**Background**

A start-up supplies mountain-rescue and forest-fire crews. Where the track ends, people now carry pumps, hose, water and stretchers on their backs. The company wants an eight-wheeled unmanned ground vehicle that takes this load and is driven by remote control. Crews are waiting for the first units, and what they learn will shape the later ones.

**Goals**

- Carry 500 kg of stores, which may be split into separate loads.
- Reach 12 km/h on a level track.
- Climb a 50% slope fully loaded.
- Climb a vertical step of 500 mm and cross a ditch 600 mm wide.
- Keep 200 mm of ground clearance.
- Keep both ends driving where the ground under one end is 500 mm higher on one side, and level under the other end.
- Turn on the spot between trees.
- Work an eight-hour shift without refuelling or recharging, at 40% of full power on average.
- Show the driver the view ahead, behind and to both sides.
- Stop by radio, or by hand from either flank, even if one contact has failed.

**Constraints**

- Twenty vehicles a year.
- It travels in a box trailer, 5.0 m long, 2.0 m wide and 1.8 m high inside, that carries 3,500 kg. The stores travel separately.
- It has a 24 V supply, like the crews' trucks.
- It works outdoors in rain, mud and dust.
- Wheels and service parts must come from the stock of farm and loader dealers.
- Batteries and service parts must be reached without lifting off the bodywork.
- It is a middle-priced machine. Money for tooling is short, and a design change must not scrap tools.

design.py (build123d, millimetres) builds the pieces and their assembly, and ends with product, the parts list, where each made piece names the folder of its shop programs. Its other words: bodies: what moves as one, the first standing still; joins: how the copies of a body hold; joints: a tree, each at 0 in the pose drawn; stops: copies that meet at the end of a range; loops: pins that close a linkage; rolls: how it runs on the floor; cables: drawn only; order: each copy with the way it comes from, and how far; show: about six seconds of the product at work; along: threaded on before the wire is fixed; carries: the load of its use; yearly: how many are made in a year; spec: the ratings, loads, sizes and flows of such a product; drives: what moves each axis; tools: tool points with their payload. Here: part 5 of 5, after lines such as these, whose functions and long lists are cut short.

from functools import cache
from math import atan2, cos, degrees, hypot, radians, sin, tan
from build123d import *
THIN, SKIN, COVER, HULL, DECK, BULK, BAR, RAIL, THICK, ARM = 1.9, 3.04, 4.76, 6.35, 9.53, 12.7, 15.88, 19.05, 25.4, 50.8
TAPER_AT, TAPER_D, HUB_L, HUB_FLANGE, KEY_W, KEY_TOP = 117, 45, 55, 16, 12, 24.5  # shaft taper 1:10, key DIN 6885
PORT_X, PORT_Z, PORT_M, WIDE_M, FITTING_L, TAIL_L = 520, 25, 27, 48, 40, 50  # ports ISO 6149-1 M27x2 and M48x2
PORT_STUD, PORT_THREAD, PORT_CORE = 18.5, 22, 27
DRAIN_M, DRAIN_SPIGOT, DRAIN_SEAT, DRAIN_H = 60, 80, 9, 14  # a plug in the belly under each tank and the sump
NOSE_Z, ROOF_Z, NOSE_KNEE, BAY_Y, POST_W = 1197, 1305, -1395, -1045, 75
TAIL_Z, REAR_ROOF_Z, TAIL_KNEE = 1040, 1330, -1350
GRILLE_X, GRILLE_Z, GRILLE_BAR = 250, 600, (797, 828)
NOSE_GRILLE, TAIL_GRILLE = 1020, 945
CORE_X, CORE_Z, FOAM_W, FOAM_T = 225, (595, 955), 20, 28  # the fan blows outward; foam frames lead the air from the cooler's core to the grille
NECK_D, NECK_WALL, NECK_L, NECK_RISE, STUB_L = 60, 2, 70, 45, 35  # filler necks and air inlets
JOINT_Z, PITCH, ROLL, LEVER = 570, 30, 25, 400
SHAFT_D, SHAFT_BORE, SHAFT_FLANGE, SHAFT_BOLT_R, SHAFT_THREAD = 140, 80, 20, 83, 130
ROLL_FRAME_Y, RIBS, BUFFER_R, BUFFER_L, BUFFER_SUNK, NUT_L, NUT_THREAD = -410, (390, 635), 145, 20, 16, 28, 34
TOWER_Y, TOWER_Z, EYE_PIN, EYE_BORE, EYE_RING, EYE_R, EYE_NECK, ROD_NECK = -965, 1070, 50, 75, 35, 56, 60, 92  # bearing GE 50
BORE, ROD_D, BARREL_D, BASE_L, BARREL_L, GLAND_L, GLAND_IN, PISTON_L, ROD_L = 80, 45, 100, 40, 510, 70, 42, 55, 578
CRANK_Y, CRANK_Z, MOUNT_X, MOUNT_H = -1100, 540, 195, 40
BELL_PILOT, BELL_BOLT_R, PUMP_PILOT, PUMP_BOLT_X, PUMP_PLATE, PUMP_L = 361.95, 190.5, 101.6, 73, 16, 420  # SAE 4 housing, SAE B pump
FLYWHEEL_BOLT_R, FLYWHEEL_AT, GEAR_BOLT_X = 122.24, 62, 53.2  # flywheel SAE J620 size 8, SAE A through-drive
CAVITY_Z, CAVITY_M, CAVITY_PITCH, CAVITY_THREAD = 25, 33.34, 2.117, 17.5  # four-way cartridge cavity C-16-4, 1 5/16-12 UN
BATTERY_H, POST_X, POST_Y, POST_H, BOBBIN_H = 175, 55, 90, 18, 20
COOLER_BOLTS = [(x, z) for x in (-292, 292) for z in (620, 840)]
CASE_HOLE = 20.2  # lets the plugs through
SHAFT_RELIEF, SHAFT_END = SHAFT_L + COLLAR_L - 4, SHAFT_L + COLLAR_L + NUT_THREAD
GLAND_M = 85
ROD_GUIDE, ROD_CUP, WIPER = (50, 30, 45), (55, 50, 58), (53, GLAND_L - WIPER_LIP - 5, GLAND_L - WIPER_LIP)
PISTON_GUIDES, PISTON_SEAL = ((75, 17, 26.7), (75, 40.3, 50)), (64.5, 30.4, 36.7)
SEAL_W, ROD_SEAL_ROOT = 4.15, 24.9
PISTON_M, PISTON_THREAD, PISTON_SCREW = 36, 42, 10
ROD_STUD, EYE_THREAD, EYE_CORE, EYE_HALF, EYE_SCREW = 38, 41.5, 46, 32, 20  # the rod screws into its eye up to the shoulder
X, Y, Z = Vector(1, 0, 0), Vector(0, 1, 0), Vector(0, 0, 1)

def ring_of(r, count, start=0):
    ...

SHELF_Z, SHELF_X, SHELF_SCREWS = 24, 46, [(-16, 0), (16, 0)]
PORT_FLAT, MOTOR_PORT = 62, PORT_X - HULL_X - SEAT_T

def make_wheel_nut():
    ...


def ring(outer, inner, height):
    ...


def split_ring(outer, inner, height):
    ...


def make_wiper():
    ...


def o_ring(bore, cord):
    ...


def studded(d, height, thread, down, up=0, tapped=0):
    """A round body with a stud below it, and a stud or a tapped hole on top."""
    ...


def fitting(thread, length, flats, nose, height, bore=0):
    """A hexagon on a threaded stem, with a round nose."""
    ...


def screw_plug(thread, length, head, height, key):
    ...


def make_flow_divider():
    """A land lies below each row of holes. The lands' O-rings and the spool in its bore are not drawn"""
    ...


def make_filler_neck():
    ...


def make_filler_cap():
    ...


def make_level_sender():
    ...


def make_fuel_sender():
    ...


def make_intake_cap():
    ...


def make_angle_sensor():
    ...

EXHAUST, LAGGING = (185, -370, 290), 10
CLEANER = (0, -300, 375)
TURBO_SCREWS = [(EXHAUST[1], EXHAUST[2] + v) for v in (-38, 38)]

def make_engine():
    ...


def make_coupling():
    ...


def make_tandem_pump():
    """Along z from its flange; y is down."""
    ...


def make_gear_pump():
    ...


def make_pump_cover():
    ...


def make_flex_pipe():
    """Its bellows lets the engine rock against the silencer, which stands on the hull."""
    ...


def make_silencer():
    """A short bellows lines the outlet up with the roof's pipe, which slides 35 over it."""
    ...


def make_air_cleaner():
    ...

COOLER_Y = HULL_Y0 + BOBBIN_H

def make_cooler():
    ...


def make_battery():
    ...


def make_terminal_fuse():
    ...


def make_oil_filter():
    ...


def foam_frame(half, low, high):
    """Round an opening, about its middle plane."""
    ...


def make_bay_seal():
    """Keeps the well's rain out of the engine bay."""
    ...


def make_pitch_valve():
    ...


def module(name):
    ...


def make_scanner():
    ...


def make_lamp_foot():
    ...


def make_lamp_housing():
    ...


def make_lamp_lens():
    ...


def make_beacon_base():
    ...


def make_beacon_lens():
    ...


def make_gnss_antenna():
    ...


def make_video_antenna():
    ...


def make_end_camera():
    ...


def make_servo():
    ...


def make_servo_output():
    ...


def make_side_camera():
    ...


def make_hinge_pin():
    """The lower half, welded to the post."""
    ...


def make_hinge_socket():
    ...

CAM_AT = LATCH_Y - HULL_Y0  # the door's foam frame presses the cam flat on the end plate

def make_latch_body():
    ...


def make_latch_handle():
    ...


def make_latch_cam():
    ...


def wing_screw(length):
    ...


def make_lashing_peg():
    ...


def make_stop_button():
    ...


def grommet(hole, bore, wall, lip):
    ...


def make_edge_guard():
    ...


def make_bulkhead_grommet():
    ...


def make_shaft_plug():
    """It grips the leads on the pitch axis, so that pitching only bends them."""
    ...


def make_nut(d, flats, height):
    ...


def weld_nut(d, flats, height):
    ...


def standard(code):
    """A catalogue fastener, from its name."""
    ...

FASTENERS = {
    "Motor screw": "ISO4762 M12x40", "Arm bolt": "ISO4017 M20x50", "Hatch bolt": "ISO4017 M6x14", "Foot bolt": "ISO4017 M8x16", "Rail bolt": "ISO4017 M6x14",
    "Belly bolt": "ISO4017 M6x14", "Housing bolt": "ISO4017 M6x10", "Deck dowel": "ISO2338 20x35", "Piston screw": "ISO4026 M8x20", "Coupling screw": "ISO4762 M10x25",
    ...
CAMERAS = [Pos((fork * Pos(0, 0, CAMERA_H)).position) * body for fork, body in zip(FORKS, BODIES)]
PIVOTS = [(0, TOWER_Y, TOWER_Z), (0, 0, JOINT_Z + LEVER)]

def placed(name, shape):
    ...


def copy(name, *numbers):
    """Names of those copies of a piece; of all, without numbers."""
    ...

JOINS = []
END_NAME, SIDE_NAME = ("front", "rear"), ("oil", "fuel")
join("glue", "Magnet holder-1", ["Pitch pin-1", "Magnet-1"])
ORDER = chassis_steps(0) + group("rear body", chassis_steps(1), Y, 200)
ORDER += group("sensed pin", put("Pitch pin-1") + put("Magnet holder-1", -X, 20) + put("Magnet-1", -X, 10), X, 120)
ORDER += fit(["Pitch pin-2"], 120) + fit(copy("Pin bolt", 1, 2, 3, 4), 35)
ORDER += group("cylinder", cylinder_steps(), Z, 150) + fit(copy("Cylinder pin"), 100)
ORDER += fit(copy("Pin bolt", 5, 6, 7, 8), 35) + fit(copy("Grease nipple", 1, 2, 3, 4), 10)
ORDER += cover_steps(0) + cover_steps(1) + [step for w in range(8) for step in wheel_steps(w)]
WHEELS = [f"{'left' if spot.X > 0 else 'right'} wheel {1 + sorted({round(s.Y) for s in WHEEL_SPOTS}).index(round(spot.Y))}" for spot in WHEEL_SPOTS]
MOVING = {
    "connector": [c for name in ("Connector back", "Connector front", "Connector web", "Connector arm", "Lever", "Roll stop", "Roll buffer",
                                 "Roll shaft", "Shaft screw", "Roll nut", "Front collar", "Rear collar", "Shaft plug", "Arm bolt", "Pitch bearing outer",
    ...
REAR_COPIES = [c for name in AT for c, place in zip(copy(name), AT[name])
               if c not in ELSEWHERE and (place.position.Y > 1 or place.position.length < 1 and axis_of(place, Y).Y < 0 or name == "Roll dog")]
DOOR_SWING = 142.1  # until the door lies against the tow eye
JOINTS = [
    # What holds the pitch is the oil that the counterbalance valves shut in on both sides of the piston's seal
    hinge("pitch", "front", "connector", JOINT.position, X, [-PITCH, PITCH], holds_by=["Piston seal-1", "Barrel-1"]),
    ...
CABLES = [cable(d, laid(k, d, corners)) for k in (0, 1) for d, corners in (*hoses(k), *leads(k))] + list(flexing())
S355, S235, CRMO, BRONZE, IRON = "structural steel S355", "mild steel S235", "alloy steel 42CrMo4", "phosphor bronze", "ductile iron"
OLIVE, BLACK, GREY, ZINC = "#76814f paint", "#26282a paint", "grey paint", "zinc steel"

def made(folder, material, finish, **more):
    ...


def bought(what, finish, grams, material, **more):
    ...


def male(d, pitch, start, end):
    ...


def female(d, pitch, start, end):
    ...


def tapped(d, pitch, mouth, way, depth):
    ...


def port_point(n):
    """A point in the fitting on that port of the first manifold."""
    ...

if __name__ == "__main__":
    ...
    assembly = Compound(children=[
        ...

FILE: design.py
        *placed("Angle sensor", make_angle_sensor()),  # Angle sensor
        *placed("Cylinder fitting", fitting(16, 11, 19, 16, 30, 9)),  # Cylinder fitting
        *placed("Port fitting", fitting(PORT_M, PORT_STUD, 32, 27, FITTING_L, 16)),  # Port fitting
        *placed("Tank fitting", fitting(WIDE_M, 17.5, 55, 45, TAIL_L, 38)),  # Tank fitting
        *placed("Drain plug", screw_plug(PORT_M, PORT_STUD, 32, 5, 12)),  # Drain plug
        *placed("Belly plug", screw_plug(DRAIN_M, 15, 68, 5, 17)),  # Belly plug
        *placed("Filler cap", make_filler_cap()),  # Filler cap
        *placed("Flow divider", make_flow_divider()),  # Flow divider
        *placed("Pressure sensor", fitting(10, 8, 19, 18, 45)),  # Pressure sensor
        *placed("Engine", make_engine()),  # Engine
        *placed("Coupling", make_coupling()),  # Coupling
        *placed("Tandem pump", make_tandem_pump()),  # Tandem pump
        *placed("Gear pump", make_gear_pump()),  # Gear pump
        *placed("Silencer", make_silencer()),  # Silencer
        *placed("Air cleaner", make_air_cleaner()),  # Air cleaner
        *placed("Cooler", make_cooler()),  # Cooler
        *placed("Engine mount", studded(70, MOUNT_H, 12, 14, up=30)),  # Engine mount
        *placed("Cooler mount", studded(30, BOBBIN_H, 8, 8, tapped=11)),  # Cooler mount
        *placed("Panel mount", studded(40, BOBBIN_H, 8, 18, tapped=11)),  # Panel mount
        *placed("Battery", make_battery()),  # Battery
        *placed("Terminal fuse", make_terminal_fuse()),  # Terminal fuse
        *placed("Oil filter", make_oil_filter()),  # Oil filter
        *placed("Pitch valve", make_pitch_valve()),  # Pitch valve
        *placed("Controller", module("Controller")),  # Controller
        *placed("Fuse box", module("Fuse box")),  # Fuse box
        *placed("Converter", module("Converter")),  # Converter
        *placed("Tilt sensor", module("Tilt sensor")),  # Tilt sensor
        *placed("Video unit", module("Video unit")),  # Video unit
        *placed("Receiver", module("Receiver")),  # Receiver
        *placed("Scanner", make_scanner()),  # Scanner
        *placed("Horn", studded(90, 45, 6, 6)),  # Horn
        *placed("Lamp foot", make_lamp_foot()),  # Lamp foot
        *placed("Lamp housing", make_lamp_housing()),  # Lamp housing
        *placed("Lamp lens", make_lamp_lens()),  # Lamp lens
        *placed("Beacon base", make_beacon_base()),  # Beacon base
        *placed("Beacon lens", make_beacon_lens()),  # Beacon lens
        *placed("GNSS antenna", make_gnss_antenna()),  # GNSS antenna
        *placed("Video antenna", make_video_antenna()),  # Video antenna
        *placed("End camera", make_end_camera()),  # End camera
        *placed("Servo", make_servo()),  # Servo
        *placed("Servo output", make_servo_output()),  # Servo output
        *placed("Side camera", make_side_camera()),  # Side camera
        *placed("Hinge pin", make_hinge_pin()),  # Hinge pin
        *placed("Hinge socket", make_hinge_socket()),  # Hinge socket
        *placed("Latch body", make_latch_body()),  # Latch body
        *placed("Latch handle", make_latch_handle()),  # Latch handle
        *placed("Latch cam", make_latch_cam()),  # Latch cam
        *placed("Weld nut", weld_nut(8, 14, 6.5)),  # Weld nut
        *placed("Roof nut", weld_nut(6, 11, 5)),  # Roof nut
        *placed("Shelf nut", weld_nut(6, 11, 5)),  # Shelf nut
        *placed("Module nut", weld_nut(5, 10, 4)),  # Module nut
        *placed("Edge guard", make_edge_guard()),  # Edge guard
        *placed("Panel nut", make_nut(22, 27, 5)),  # Panel nut
        *placed("Stop button", make_stop_button()),  # Stop button
        *placed("Lashing peg", make_lashing_peg()),  # Lashing peg
        *placed("Grommet", grommet(12.2, 5, SKIN, 0.7)),  # Grommet
        *placed("Cover grommet", grommet(CASE_HOLE, 7, SKIN, 1)),  # Cover grommet
        *placed("Blind grommet", grommet(CASE_HOLE, 0, SKIN, 1)),  # Blind grommet
        *placed("Bulkhead grommet", make_bulkhead_grommet()),  # Bulkhead grommet
        *placed("Neck seal", o_ring(ROD_D, 3)),  # Neck seal
        *placed("Wiper", make_wiper()),  # Wiper
        *placed("Rod guide", split_ring(ROD_GUIDE[0], ROD_D, 14.8)),  # Rod guide
        *placed("Piston guide", split_ring(BORE - 0.06, PISTON_GUIDES[0][0], 9.5)),  # Piston guide
        *placed("Piston seal", ring(BORE + 1, PISTON_SEAL[0] - 1, 5.3)),  # Piston seal
        *placed("Shaft plug", make_shaft_plug()),  # Shaft plug
        *placed("Pump cover", make_pump_cover()),  # Pump cover
        *placed("Flex pipe", make_flex_pipe()),  # Flex pipe
        *placed("Filler neck", make_filler_neck()),  # Filler neck
        *placed("Level sender", make_level_sender()),  # Level sender
        *placed("Fuel sender", make_fuel_sender()),  # Fuel sender
        *placed("Intake cap", make_intake_cap()),  # Intake cap
        *placed("Cooler seal", foam_frame(CORE_X, *CORE_Z)),  # Cooler seal
        *placed("Nose door seal", foam_frame(GRILLE_X, GRILLE_Z, NOSE_GRILLE)),  # Nose door seal
        *placed("Tail door seal", foam_frame(GRILLE_X, GRILLE_Z, TAIL_GRILLE)),  # Tail door seal
        *placed("Bay seal", make_bay_seal()),  # Bay seal
        *placed("Motor screw", standard(FASTENERS["Motor screw"])),  # Motor screw
        *placed("Wheel nut", make_wheel_nut()),  # Wheel nut
        *placed("Hatch bolt", standard(FASTENERS["Hatch bolt"])),  # Hatch bolt
        *placed("Foot bolt", standard(FASTENERS["Foot bolt"])),  # Foot bolt
        *placed("Rail bolt", standard(FASTENERS["Rail bolt"])),  # Rail bolt
        *placed("Belly bolt", standard(FASTENERS["Belly bolt"])),  # Belly bolt
        *placed("Housing bolt", standard(FASTENERS["Housing bolt"])),  # Housing bolt
        *placed("Deck dowel", standard(FASTENERS["Deck dowel"])),  # Deck dowel
        *placed("Piston screw", standard(FASTENERS["Piston screw"])),  # Piston screw
        *placed("Coupling screw", standard(FASTENERS["Coupling screw"])),  # Coupling screw
        *placed("Deck bolt", standard(FASTENERS["Deck bolt"])),  # Deck bolt
        *placed("Shaft screw", standard(FASTENERS["Shaft screw"])),  # Shaft screw
        *placed("Pin bolt", standard(FASTENERS["Pin bolt"])),  # Pin bolt
        *placed("Sensor screw", standard(FASTENERS["Sensor screw"])),  # Sensor screw
        *placed("Magnet", standard(FASTENERS["Magnet"])),  # Magnet
        *placed("Bell bolt", standard(FASTENERS["Bell bolt"])),  # Bell bolt
        *placed("Pump screw", standard(FASTENERS["Pump screw"])),  # Pump screw
        *placed("Gear pump screw", standard(FASTENERS["Gear pump screw"])),  # Gear pump screw
        *placed("Mount nut", standard(FASTENERS["Mount nut"])),  # Mount nut
        *placed("Silencer screw", standard(FASTENERS["Silencer screw"])),  # Silencer screw
        *placed("Cleaner bolt", standard(FASTENERS["Cleaner bolt"])),  # Cleaner bolt
        *placed("Cooler bolt", standard(FASTENERS["Cooler bolt"])),  # Cooler bolt
        *placed("Tank bolt", standard(FASTENERS["Tank bolt"])),  # Tank bolt
        *placed("Manifold screw", standard(FASTENERS["Manifold screw"])),  # Manifold screw
        *placed("Battery bolt", standard(FASTENERS["Battery bolt"])),  # Battery bolt
        *placed("Valve bolt", standard(FASTENERS["Valve bolt"])),  # Valve bolt
        *placed("Panel bolt", standard(FASTENERS["Panel bolt"])),  # Panel bolt
        *placed("Module screw", standard(FASTENERS["Module screw"])),  # Module screw
        *placed("Board standoff", standard(FASTENERS["Board standoff"])),  # Board standoff
        *placed("Board screw", standard(FASTENERS["Board screw"])),  # Board screw
        *placed("Cover pillar", standard(FASTENERS["Cover pillar"])),  # Cover pillar
        *placed("Cover screw", standard(FASTENERS["Cover screw"])),  # Cover screw
        *placed("Scanner screw", standard(FASTENERS["Scanner screw"])),  # Scanner screw
        *placed("Roof screw", standard(FASTENERS["Roof screw"])),  # Roof screw
        *placed("Front box bolt", wing_screw(140)),  # Front box bolt
        *placed("Rear box bolt", wing_screw(110)),  # Rear box bolt
        *placed("Lamp nut", standard(FASTENERS["Lamp nut"])),  # Lamp nut
        *placed("Antenna nut", standard(FASTENERS["Antenna nut"])),  # Antenna nut
        *placed("Fork screw", standard(FASTENERS["Fork screw"])),  # Fork screw
        *placed("Fork nut", standard(FASTENERS["Fork nut"])),  # Fork nut
        *placed("Bobbin nut", standard(FASTENERS["Bobbin nut"])),  # Bobbin nut
        *placed("Servo screw", standard(FASTENERS["Servo screw"])),  # Servo screw
        *placed("Camera pivot", standard(FASTENERS["Camera pivot"])),  # Camera pivot
        *placed("Shelf screw", standard(FASTENERS["Shelf screw"])),  # Shelf screw
        *placed("Camera screw", standard(FASTENERS["Camera screw"])),  # Camera screw
        *placed("Cam screw", standard(FASTENERS["Cam screw"])),  # Cam screw
        *placed("Arm bolt", standard(FASTENERS["Arm bolt"])),  # Arm bolt
        *placed("Lowering screw", standard(FASTENERS["Lowering screw"])),  # Lowering screw
        *placed("Silencer bolt", standard(FASTENERS["Silencer bolt"])),  # Silencer bolt
        *placed("Eye screw", standard(FASTENERS["Eye screw"])),  # Eye screw
        *placed("Side screw", standard(FASTENERS["Side screw"])),  # Side screw
        *placed("Side nut", standard(FASTENERS["Side nut"])),  # Side nut
    ])

product = {
    "name": "Articulated 8x8 unmanned carrier",
    "yearly": 20,
    "pieces": {
        "Hull side A": made("hull_side_a", S355, OLIVE),
        "Hull side B": made("hull_side_b", S355, OLIVE),
        "Belly": made("belly", S355, OLIVE),
        "Nose plate": made("nose_plate", S355, OLIVE),
        "Tail plate": made("tail_plate", S355, OLIVE),
        "Pitch bulkhead": made("pitch_bulkhead", S355, OLIVE),
        "Roll bulkhead": made("roll_bulkhead", S355, OLIVE),
        "Bulkhead rib": made("bulkhead_rib", S355, OLIVE),
        "Roll frame": made("roll_frame", S355, OLIVE),
        "Floor bar": made("floor_bar", S355, OLIVE),
        "Deck rail": made("deck_rail", S355, OLIVE),
        "Motor seat": made("motor_seat", S355, OLIVE),
        "Tow eye": made("tow_eye", S355, OLIVE),
        "Hatch": made("hatch", S355, OLIVE),
        "Pitch lug": made("pitch_lug", S355, OLIVE),
        "Connector back": made("connector_back", S355, OLIVE),
        "Connector front": made("connector_front", S355, OLIVE),
        "Connector web": made("connector_web", S355, OLIVE),
        "Connector arm": made("connector_arm", S355, OLIVE),
        "Lever": made("lever", S355, OLIVE),
        "Roll stop": made("roll_stop", S355, OLIVE),
        "Roll dog": made("roll_dog", S355, OLIVE),
        "Roll housing": made("roll_housing", S355, OLIVE),
        "Deck": made("deck", S355, OLIVE),
        "Tower": made("tower", S355, OLIVE),
        "Rear header": made("rear_header", S355, OLIVE),
        "Wheel rib": made("wheel_rib", S355, OLIVE),
        "Deck beam": made("deck_beam", S355, OLIVE),
        "Belly cover": made("belly_cover", S355, OLIVE),
        "Battery bar": made("battery_bar", S355, OLIVE),
        "Manifold pad": made("manifold_pad", S355, OLIVE),
        "Hatch gasket": made("hatch_gasket", "rubber NBR", "black rubber"),
        "Belly gasket": made("belly_gasket", "rubber NBR", "black rubber"),
        "Hub": made("hub", "steel C45", OLIVE),

        "Roll shaft": made("roll_shaft", CRMO, "steel", threads=[male(SHAFT_THREAD, 2, SHAFT_END, SHAFT_RELIEF + 4)]),
        "Roll bush": made("roll_bush", BRONZE, "bronze"),
        "Pin spacer": made("pin_spacer", S355, ZINC),
        "Pitch pin": made("pitch_pin", CRMO, "steel"),
        "Cylinder pin": made("cylinder_pin", CRMO, "steel"),
        "Cylinder eye": made("cylinder_eye", S355, OLIVE),
        "Cylinder base": made("cylinder_base", S355, OLIVE),
        "Barrel": made("barrel", S355, OLIVE, threads=[female(GLAND_M, 2, BARREL_L, BARREL_L - 22)]),
        "Gland": made("gland", IRON, OLIVE, threads=[male(GLAND_M, 2, -20, -SEAL_W)]),
        "Piston": made("piston", IRON, "cast iron", threads=[female(PISTON_M, 2, 0, PISTON_THREAD)]),
        "Piston rod": made("piston_rod", "steel C45", "chrome",
                           threads=[male(PISTON_M, 2, 0, PISTON_THREAD - 4), male(PISTON_M, 2, ROD_L + ROD_STUD, ROD_L + 4)]),
        "Pump plate": made("pump_plate", S235, BLACK),
        "Port boss": made("port_boss", S235, BLACK),
        "Manifold": made("manifold", S355, ZINC),
        "Battery clamp": made("battery_clamp", S235, BLACK),
        "IO board": made("io_board", "FR4", "green"),
        "Tank bottom": made("tank_bottom", S235, BLACK),
        "Tank top": made("tank_top", S235, BLACK),
        "Tank end": made("tank_end", S235, BLACK),
        "Tank baffle": made("tank_baffle", S235, BLACK),
        "Nose grille": made("nose_grille", S235, BLACK),
        "Tail grille": made("tail_grille", S235, BLACK),
        "Camera fork": made("camera_fork", S235, BLACK),
        "Nose stack": made("nose_stack", S235, BLACK),
        "Tail stack": made("tail_stack", S235, BLACK),
        "Nose inlet": made("nose_inlet", S235, BLACK),
        "Tail inlet": made("tail_inlet", S235, BLACK),
        "Stack tip": made("stack_tip", S235, BLACK),
        "Control panel": made("control_panel", S235, GREY),
        "Panel gusset": made("panel_gusset", S235, GREY),
        "Board cover": made("board_cover", S235, GREY),
        "Nose side left": made("nose_side_left", S235, OLIVE),
        "Nose side right": made("nose_side_right", S235, OLIVE),
        "Wing left": made("wing_left", S235, OLIVE),
        "Wing right": made("wing_right", S235, OLIVE),
        "Wing liner": made("wing_liner", S235, OLIVE),
        "Wing cap": made("wing_cap", S235, OLIVE),
        "Bay wall": made("bay_wall", S235, OLIVE),
        "Nose rail": made("nose_rail", S235, OLIVE),
        "Rear rail": made("rear_rail", S235, OLIVE),
        "Side post": made("side_post", S235, OLIVE),
        "Drip rail": made("drip_rail", S235, OLIVE),
        "Pull": made("pull", S235, OLIVE),
        "Hood": made("hood", S235, OLIVE),
        "Rear roof": made("rear_roof", S235, OLIVE),
        "Rear side left": made("rear_side_left", S235, OLIVE),
        "Rear side right": made("rear_side_right", S235, OLIVE),
        "Rear liner left": made("rear_liner_left", S235, OLIVE),
        "Rear liner right": made("rear_liner_right", S235, OLIVE),
        "Rear wall": made("rear_wall", S235, OLIVE),
        "Front box": made("front_box", S235, OLIVE),
        "Rear box": made("rear_box", S235, OLIVE),
        "Front box spacer": made("front_box_spacer", S235, OLIVE),
        "Rear box spacer": made("rear_box_spacer", S235, OLIVE),
        "Nose door": made("nose_door", S235, OLIVE),
        "Tail door": made("tail_door", S235, OLIVE),
        "Door cap": made("door_cap", S235, OLIVE),
        "Camera shelf": made("camera_shelf", S235, OLIVE),
        "Battery tray": made("battery_tray", S235, OLIVE),
        "Nose hinge post": made("nose_hinge_post", S235, OLIVE),
        "Tail hinge post": made("tail_hinge_post", S235, OLIVE),
        "Roof bow": made("roof_bow", S235, OLIVE),
        "Liner foot": made("liner_foot", S235, OLIVE),
        "Cap tab": made("cap_tab", S235, OLIVE),
        "Belly boss": made("belly_boss", S355, OLIVE, threads=[female(DRAIN_M, 2, DRAIN_SEAT, -HULL)]),
        "Skid": made("skid", S355, OLIVE),
        "Scanner gasket": made("scanner_gasket", "rubber NBR", "black rubber"),
        "Cover gasket": made("cover_gasket", "rubber NBR", "black rubber"),
        "Fork tie": made("fork_tie", S355, OLIVE),
        "Front collar": made("front_collar", "steel C45", ZINC),
        "Rear collar": made("rear_collar", "steel C45", ZINC),
        "Eye spacer": made("eye_spacer", S355, ZINC),
        "Magnet holder": made("magnet_holder", "aluminium 6061-T6", "aluminium"),
        "Rod eye": made("rod_eye", S355, OLIVE, threads=[tapped(PISTON_M, 2, (0, -ROD_NECK, 0), Y, EYE_THREAD)]),
        "Outlet end": made("outlet_end", S235, BLACK),
        "Wide boss": made("wide_boss", S235, BLACK),
        "Hose stub": made("hose_stub", S235, BLACK),
        "Filler inlet": made("filler_inlet", S235, OLIVE),
        "Wing post": made("wing_post", S235, OLIVE),
        "Wing ledge": made("wing_ledge", S235, OLIVE),
        "Load rail": made("load_rail", S355, OLIVE),
        "Latch seat": made("latch_seat", S235, OLIVE),
        "Tyre": bought("loader wheel, tyre 10-16.5 on rim 8.25x16.5 with pressure sensor valve", "#4b4845 rubber", 26000, "rubber NR"),
        "Rim": bought("loader wheel, tyre 10-16.5 on rim 8.25x16.5 with pressure sensor valve", OLIVE, 15000, "steel"),
        "Tyre sensor": bought("loader wheel, tyre 10-16.5 on rim 8.25x16.5 with pressure sensor valve", "black plastic", 40, "PA6"),
        "Wheel motor": bought("hydraulic wheel motor 500 cm3 25 MPa with disc brake and speed pickup", BLACK, 31000, "cast iron",
                              threads=[*[tapped(PORT_M, 2, (PORT_FLAT, y, MOTOR_PORT), -X, 19) for y in (-PORT_Z, PORT_Z)]]),
        "Motor shaft": bought("hydraulic wheel motor 500 cm3 25 MPa with disc brake and speed pickup", "steel", 3000, "steel",
                              threads=[male(30, 2, TAPER_AT + HUB_L + 28, TAPER_AT + HUB_L - 2)]),
        "Hub key": bought("parallel key DIN 6885 B 12x8x45", "steel", 34, "steel"),
        "Castle nut": bought("flanged castle nut M30x2 with split pin", ZINC, 220, "steel", threads=[female(30, 2, 0, 25)]),
        "Wheel stud": bought("knurled wheel stud M14x1.5x42, class 10.9", "blackened steel", 65, "steel", threads=[male(14, 1.5, -42, 1 - HUB_FLANGE)]),
        "Pitch bearing outer": bought("spherical plain bearing GE60-2RS", "steel", 500, "steel"),
        "Pitch bearing inner": bought("spherical plain bearing GE60-2RS", "steel", 500, "steel"),
        "Eye bearing outer": bought("spherical plain bearing GE50-2RS", "steel", 280, "steel"),
        "Eye bearing inner": bought("spherical plain bearing GE50-2RS", "steel", 260, "steel"),
        "Circlip": bought("circlip DIN 472 90x3", "blackened steel", 30, "spring steel", flexible=True),
        "Grease seal": bought("shaft seal 160x180x12 with dust lip", "black rubber", 100, "rubber NBR"),
        "Seat seal": {"bought": "ORING 160x3", "material": "rubber NBR"},
        "Bore seal": {"bought": "ORING 75x3", "material": "rubber NBR"},
        "Back-up ring": bought("scarf-cut back-up ring 75x80x1.4, 40 MPa", "white plastic", 2, "PTFE"),
        "Rod seal": bought("U-cup rod seal ISO 5597 45x55x8, 40 MPa", "#2f6fb0 plastic", 6, "TPU"),
        "Roll nut": bought("shaft nut with locking screw KMFE 26 M130x2", "steel", 1900, "steel", threads=[female(SHAFT_THREAD, 2, 0, NUT_L)]),
        "Roll buffer": bought("rubber buffer 40x20 M10", "black rubber", 60, "rubber NR", threads=[male(10, 1.5, -16, 0)]),
        "Grease nipple": bought("grease nipple DIN 71412 M8", ZINC, 5, "steel", threads=[male(8, 1.25, -5.5, 0)]),
        "Angle sensor": bought("magnetic absolute angle sensor 24 V CAN", "black plastic", 120, "PA6"),
        "Cylinder fitting": bought("taper stud fitting M16x1.5 with hose-burst valve", ZINC, 50, "steel", threads=[male(16, 1.5, -11, 0)]),
        "Port fitting": bought("stud fitting ISO 6149 M27x2, O-ring face", ZINC, 150, "steel", threads=[male(PORT_M, 2, -PORT_STUD, 0)]),
        "Tank fitting": bought("stud fitting ISO 6149 M48x2, hose tail", ZINC, 450, "steel", threads=[male(WIDE_M, 2, -17.5, 0)]),
        "Drain plug": bought("socket screw plug ISO 6149 M27x2", ZINC, 100, "steel", threads=[male(PORT_M, 2, -PORT_STUD, 0)]),
        "Belly plug": bought("socket screw plug M60x2 with sealing ring", ZINC, 440, "steel", threads=[male(DRAIN_M, 2, -15, 0)]),
        "Filler cap": bought("filler cap M60x2 with breather and roll-over valve", "black plastic", 90, "PA6", threads=[female(NECK_D, 2, -14, 0)]),
        "Flow divider": bought("cartridge flow divider and combiner 50:50, 150 l/min, 35 MPa, cavity C-16-4", ZINC, 400, "steel",
                               threads=[male(CAVITY_M, CAVITY_PITCH, -14, 0)]),
        "Pressure sensor": bought("pressure sensor 40 MPa M10x1", "stainless steel", 50, "stainless steel 304", threads=[male(10, 1, -8, 0)]),
        "Engine": bought("turbo diesel engine 36 kW with SAE 4 housing, lagged manifold and turbine, 24 V starter and 55 A alternator", "#33465e paint", 195000, "cast iron",
                         threads=[*[tapped(10, 1.5, (u, 0, v), -Y, 22) for u, v in ring_of(BELL_BOLT_R, 12, 15)],
                                  *[tapped(10, 1.5, (u, -FLYWHEEL_AT, v), -Y, 20) for u, v in ring_of(FLYWHEEL_BOLT_R, 6)],
                                  *[tapped(8, 1.25, (EXHAUST[0], *spot), -X, 13) for spot in TURBO_SCREWS],
                                  *[tapped(8, 1.25, Vector(CLEANER) + Y * u, -Z, 16) for u in (-95, 95)]]),
        "Coupling": bought("flywheel flange coupling SAE 8 inch, long splined hub", "black plastic", 3200, "PA6-GF30"),
        "Tandem pump": bought("tandem piston pump 2 x 45 cm3 SAE B with charge pump, brake valve and 24 V controls", GREY, 62000, "cast iron",
                              threads=[*[tapped(10, 1.5, (x, 0, PUMP_L), -Z, 18) for x in (-GEAR_BOLT_X, GEAR_BOLT_X)]]),
        "Gear pump": bought("gear pump 16 cm3 SAE A", "aluminium", 3600, "aluminium"),
        "Silencer": bought("exhaust silencer 110x415 with insulated jacket, feet and outlet bellows", "stainless steel", 5000, "stainless steel 304"),
        "Air cleaner": bought("dry air cleaner 150x335", "black plastic", 2200, "PP"),
        "Cooler": bought("radiator and oil cooler with pusher fan 24 V 600 W", BLACK, 24000, "aluminium",
                         threads=[*[tapped(8, 1.25, (x, COOLER_Y, z), Y, 8) for x, z in COOLER_BOLTS]]),
        "Engine mount": bought("captive rubber engine mount 70x40 M12, 2 kN", "black rubber", 450, "rubber NR",
                               threads=[male(12, 1.75, -14, 0), male(12, 1.75, MOUNT_H + 30, MOUNT_H)]),
        "Cooler mount": bought("rubber bobbin 30x20 M8", "black rubber", 35, "rubber NR",
                               threads=[male(8, 1.25, -8, 0), female(8, 1.25, BOBBIN_H, BOBBIN_H - 11)]),
        "Panel mount": bought("rubber bobbin 40x20 M8", "black rubber", 60, "rubber NR",
                              threads=[male(8, 1.25, -18, 0), female(8, 1.25, BOBBIN_H, BOBBIN_H - 11)]),
        "Battery": bought("sealed lead-acid battery 12 V 60 Ah LB2", "black plastic", 16000, "PP"),
        "Terminal fuse": bought("battery terminal clamp with fuse 300 A 58 V and cap", "black plastic", 150, "brass"),
        "Oil filter": bought("return oil filter M27x2, 100 l/min, with check valve", "white paint", 900, "steel", threads=[male(PORT_M, 2, -16, 0)]),
        "Pitch valve": bought("proportional valve block 24 V with relief, float and counterbalance valves", ZINC, 9500, "steel"),
        "Controller": bought("mobile machine controller 24 V, two CAN ports", "aluminium", 900, "aluminium"),
        "Fuse box": bought("fuse box 24 V with 250 A isolator, 70 A fan relay and two stop contactors", "black plastic", 1500, "PA6-GF30"),
        "Converter": bought("filtered converter 24 V to 12 V 10 A", "aluminium", 350, "aluminium"),
        "Tilt sensor": bought("two-axis tilt sensor 24 V CAN", "black plastic", 150, "PA6"),
        "Video unit": bought("image processor and video link 12 V 20 W", "aluminium", 500, "aluminium"),
        "Receiver": bought("satellite and remote control receiver 12 V with radio stop", "aluminium", 450, "aluminium"),
        "Scanner": bought("solid-state laser scanner 12 V 10 W", "black plastic", 600, "aluminium"),
        "Horn": bought("disc horn 24 V 2 A M6", BLACK, 250, "steel", threads=[male(6, 1, -6, 0)]),
        "Lamp foot": bought("LED work lamp 24 V 27 W", BLACK, 60, "steel", threads=[male(8, 1.25, -15, 0)]),
        "Lamp housing": bought("LED work lamp 24 V 27 W", BLACK, 380, "aluminium"),
        "Lamp lens": bought("LED work lamp 24 V 27 W", "#9a9498 plastic", 25, "PC"),
        "Beacon base": bought("amber LED beacon 24 V 12 W on stalk", "black plastic", 200, "PA6", threads=[male(12, 1.75, -14, 0)]),
        "Beacon lens": bought("amber LED beacon 24 V 12 W on stalk", "#f0661e plastic", 120, "PC"),
        "GNSS antenna": bought("satellite and radio puck antenna M12", "black plastic", 150, "ASA", threads=[male(12, 1.75, -14, 0)]),
        "Video antenna": bought("video link antenna M12", "black plastic", 90, "ASA", threads=[male(12, 1.75, -14, 0)]),
        "End camera": bought("sealed camera 12 V 3 W with trunnion bores", BLACK, 180, "aluminium"),
        "Servo": bought("sealed geared servo 24 V 2 Nm with position sensor", BLACK, 70, "aluminium"),
        "Servo output": bought("sealed geared servo 24 V 2 Nm with position sensor", "steel", 5, "steel"),
        "Side camera": bought("sealed camera 12 V 3 W", BLACK, 300, "aluminium", threads=[*[tapped(5, 0.8, (u, v, 0), Z, 9) for u, v in SHELF_SCREWS]]),
        "Hinge pin": bought("weld-on torque hinge 16x60, 4 Nm", OLIVE, 65, "steel"),
        "Hinge socket": bought("weld-on torque hinge 16x60, 4 Nm", OLIVE, 40, "steel"),
        "Latch body": bought("quarter-turn latch with L-handle, detent and adjustable grip", OLIVE, 40, "zinc", threads=[male(22, 1.5, -20, 0)]),
        "Latch handle": bought("quarter-turn latch with L-handle, detent and adjustable grip", "#4a1f1a paint", 80, "zinc",
                               threads=[female(5, 0.8, CAM_AT - 3.9, CAM_AT + 8)]),
        "Latch cam": bought("ramped latch cam 62 with square hole 8", ZINC, 40, "steel"),
        "Weld nut": bought("weld nut DIN 929 M8", OLIVE, 5, "mild steel S235", threads=[female(8, 1.25, -0.7, 6.5)]),
        "Roof nut": bought("weld nut DIN 929 M6", OLIVE, 2, "mild steel S235", threads=[female(6, 1, -0.7, 5)]),
        "Shelf nut": bought("weld nut DIN 929 M6", OLIVE, 2, "mild steel S235", threads=[female(6, 1, -0.7, 5)]),
        "Module nut": bought("weld nut DIN 929 M5", GREY, 2, "mild steel S235", threads=[female(5, 0.8, -0.7, 4)]),
        "Edge guard": bought("split oval grommet 130x60 for 10 mm plate, bores 20, 18 and 7", "black rubber", 100, "rubber NBR"),
        "Panel nut": bought("panel nut M22x1.5", ZINC, 10, "steel", threads=[female(22, 1.5, 0, 5)]),
        "Stop button": bought("emergency stop button 22 mm, two break contacts", "#c0281e plastic", 60, "PA6", threads=[male(22, 1.5, -45, 0)]),
        "Lashing peg": bought("weld-on lashing peg 18x38", BLACK, 95, "mild steel S235"),
        "Grommet": bought("cable grommet 12 for 3 mm sheet, bore 5", "black rubber", 1, "rubber NBR"),
        "Cover grommet": bought("slit cable grommet 20 for 3 mm sheet, bore 7", "black rubber", 2, "rubber NBR"),
        "Blind grommet": bought("blind grommet 20 for 3 mm sheet", "black rubber", 2, "rubber NBR"),
        "Bulkhead grommet": bought("split cable grommet 60 for 12 mm plate, bores 14, 6 and 5", "black rubber", 60, "rubber NBR"),
        "Neck seal": {"bought": "ORING 45x3", "material": "rubber NBR"},
        "Wiper": bought("wiper ISO 6195 A 45x53x5", "#2f6fb0 plastic", 5, "TPU"),
        "Rod guide": bought("split snap-in guide ring ISO 10766 45x50x15", "grey plastic", 8, "acetal (POM)"),
        "Piston guide": bought("split snap-in guide ring ISO 10766 80x75x9.7", "grey plastic", 8, "acetal (POM)"),
        "Piston seal": bought("double-acting piston seal ISO 7425-1 80x64.5x6.3, 40 MPa", "#2f6fb0 plastic", 12, "TPU"),
        "Shaft plug": bought("split ribbed cable sealing plug 80, bores 14 and 6", "black rubber", 190, "rubber NBR"),
        "Pump cover": bought("blanking cover SAE A with O-ring", GREY, 1200, "cast iron"),
        "Flex pipe": bought("lagged exhaust bellows 45 with flanged elbow and band clamp", "stainless steel", 1000, "stainless steel 304"),
        "Filler neck": bought("weld-on filler neck M60x2, 45 degrees", OLIVE, 320, "mild steel S235", threads=[male(NECK_D, 2, NECK_L, NECK_L - 18)]),
        "Level sender": bought("oil level and temperature sender 24 V M48x2", ZINC, 600, "steel", threads=[male(WIDE_M, 2, -16, 0)]),
        "Fuel sender": bought("fuel level sender 24 V M48x2 with pick-up and return tubes", ZINC, 800, "steel", threads=[male(WIDE_M, 2, -16, 0)]),
        "Intake cap": bought("air inlet rain cap 60 with band clip", "black plastic", 90, "PP"),
        "Cooler seal": bought("self-adhesive oil-resistant PU foam strip 20x28, 4 kPa", "black rubber", 120, "foam"),
        "Nose door seal": bought("self-adhesive oil-resistant PU foam strip 20x28, 4 kPa", "black rubber", 120, "foam"),
        "Tail door seal": bought("self-adhesive oil-resistant PU foam strip 20x28, 4 kPa", "black rubber", 120, "foam"),
        "Bay seal": bought("self-adhesive lip profile 30x30", "black rubber", 90, "rubber EPDM"),
        "Wheel nut": bought("flanged wheel nut DIN 74361 B M14x1.5, class 10", ZINC, 28, "steel", threads=[female(14, 1.5, 0, 15)]),
        "Front box bolt": bought("wing screw M8x140", OLIVE, 70, "steel", threads=[male(8, 1.25, -140, 0)]),
        "Rear box bolt": bought("wing screw M8x110", OLIVE, 60, "steel", threads=[male(8, 1.25, -110, 0)]),
        **{name: {"bought": code} for name, code in FASTENERS.items()},
    },
    "bodies": {"front": ["Belly-1"], "rear": REAR_COPIES, **MOVING},
    "joins": JOINS,
    "joints": JOINTS,
    "loops": [{"between": ["rod", "connector"], "at": list(PIVOTS[1]), "axis": list(X)}],
    "stops": [{"joint": "pitch", "at": side * PITCH, "between": ["Connector back-1", "Pitch lug-1"]} for side in (1, -1)]
    + [{"joint": "twist", "at": side * ROLL, "between": ["Roll dog-1", buffer]} for side, buffer in zip((1, -1), copy("Roll buffer"))]
    + [{"joint": f"{end} door", "at": DOOR_SWING, "between": [f"{kind} door-1", f"Tow eye-{n}"]} for end, kind, n in zip(END_NAME, ("Nose", "Tail"), (1, 3))],
    # A wheel motor of 500 cm3 gives 1200 Nm at 17.5 MPa and 1700 Nm at 25 MPa, but only 500 Nm at top speed. The two of a side share one pump
    # At 20 MPa the cylinder pulls 69 kN ("rated") and pushes 100 kN ("peak"), on a lever of 300 to 400. Its "brake" is the counterbalance valves
    "drives": [{"joint": wheel, "by": [f"Wheel motor-{w + 1}", f"Motor shaft-{w + 1}"], "rated": 1200, "peak": 1700, "speed": 630, "brake": True}
               for w, wheel in enumerate(WHEELS)]
    + [{"joint": "stroke", "by": ["Barrel-1", "Piston-1"], "rated": 69000, "peak": 100000, "speed": 70, "brake": True}]
    + [{"joint": f"{end} camera tilt", "by": [f"Servo-{k + 1}", f"Servo output-{k + 1}"], "rated": 1, "peak": 2, "speed": 30} for k, end in enumerate(END_NAME)],
    "tools": [{"on": "Wing cap-1", "at": [0, -770, ROOF_Z + SKIN], "payload_kg": 250},  # lashed across both wing caps
              {"on": "Rear roof-1", "at": [0, 800, REAR_ROOF_Z + SKIN], "payload_kg": 250}],
    "carries": [{"on": copy("Wing cap"), "newtons": 2450}, {"on": ["Rear roof-1"], "newtons": 2450}],
    "rolls": {"along": list(-Y), "wheels": [[wheel, f"Tyre-{w + 1}"] for w, wheel in enumerate(WHEELS)]},
    "cables": CABLES,
    "order": ORDER,
    "show": [{"move": {"roll": 1200, "front camera tilt": -20}, "seconds": 1.5, "light": True},
             {"move": {"pitch": 25, "front camera tilt": 15, "rear camera tilt": -25}, "seconds": 2.5},
             {"move": {"twist": 18}, "seconds": 0.7}, {"move": {"twist": -18}, "seconds": 1}, {"move": {"twist": 0}, "seconds": 0.7},
             {"move": {"pitch": 0, "front camera tilt": 0, "rear camera tilt": 0}, "seconds": 2.5}, {"move": {"roll": 2400}, "seconds": 1.5}],
    "spec": {"size": [4320, 1760, 1470], "grams": 2800000, "volts": 24,
             "loads": [{"in": "Barrel-1", "bar": 200}, {"in": "Manifold-1", "bar": 250}],
             "flows": [{"of": "oil", "bar": 250, "bore": 12, "in": port_point(feed), "out": port_point(feed + n)} for feed in (0, 3) for n in (1, 2)]},
}
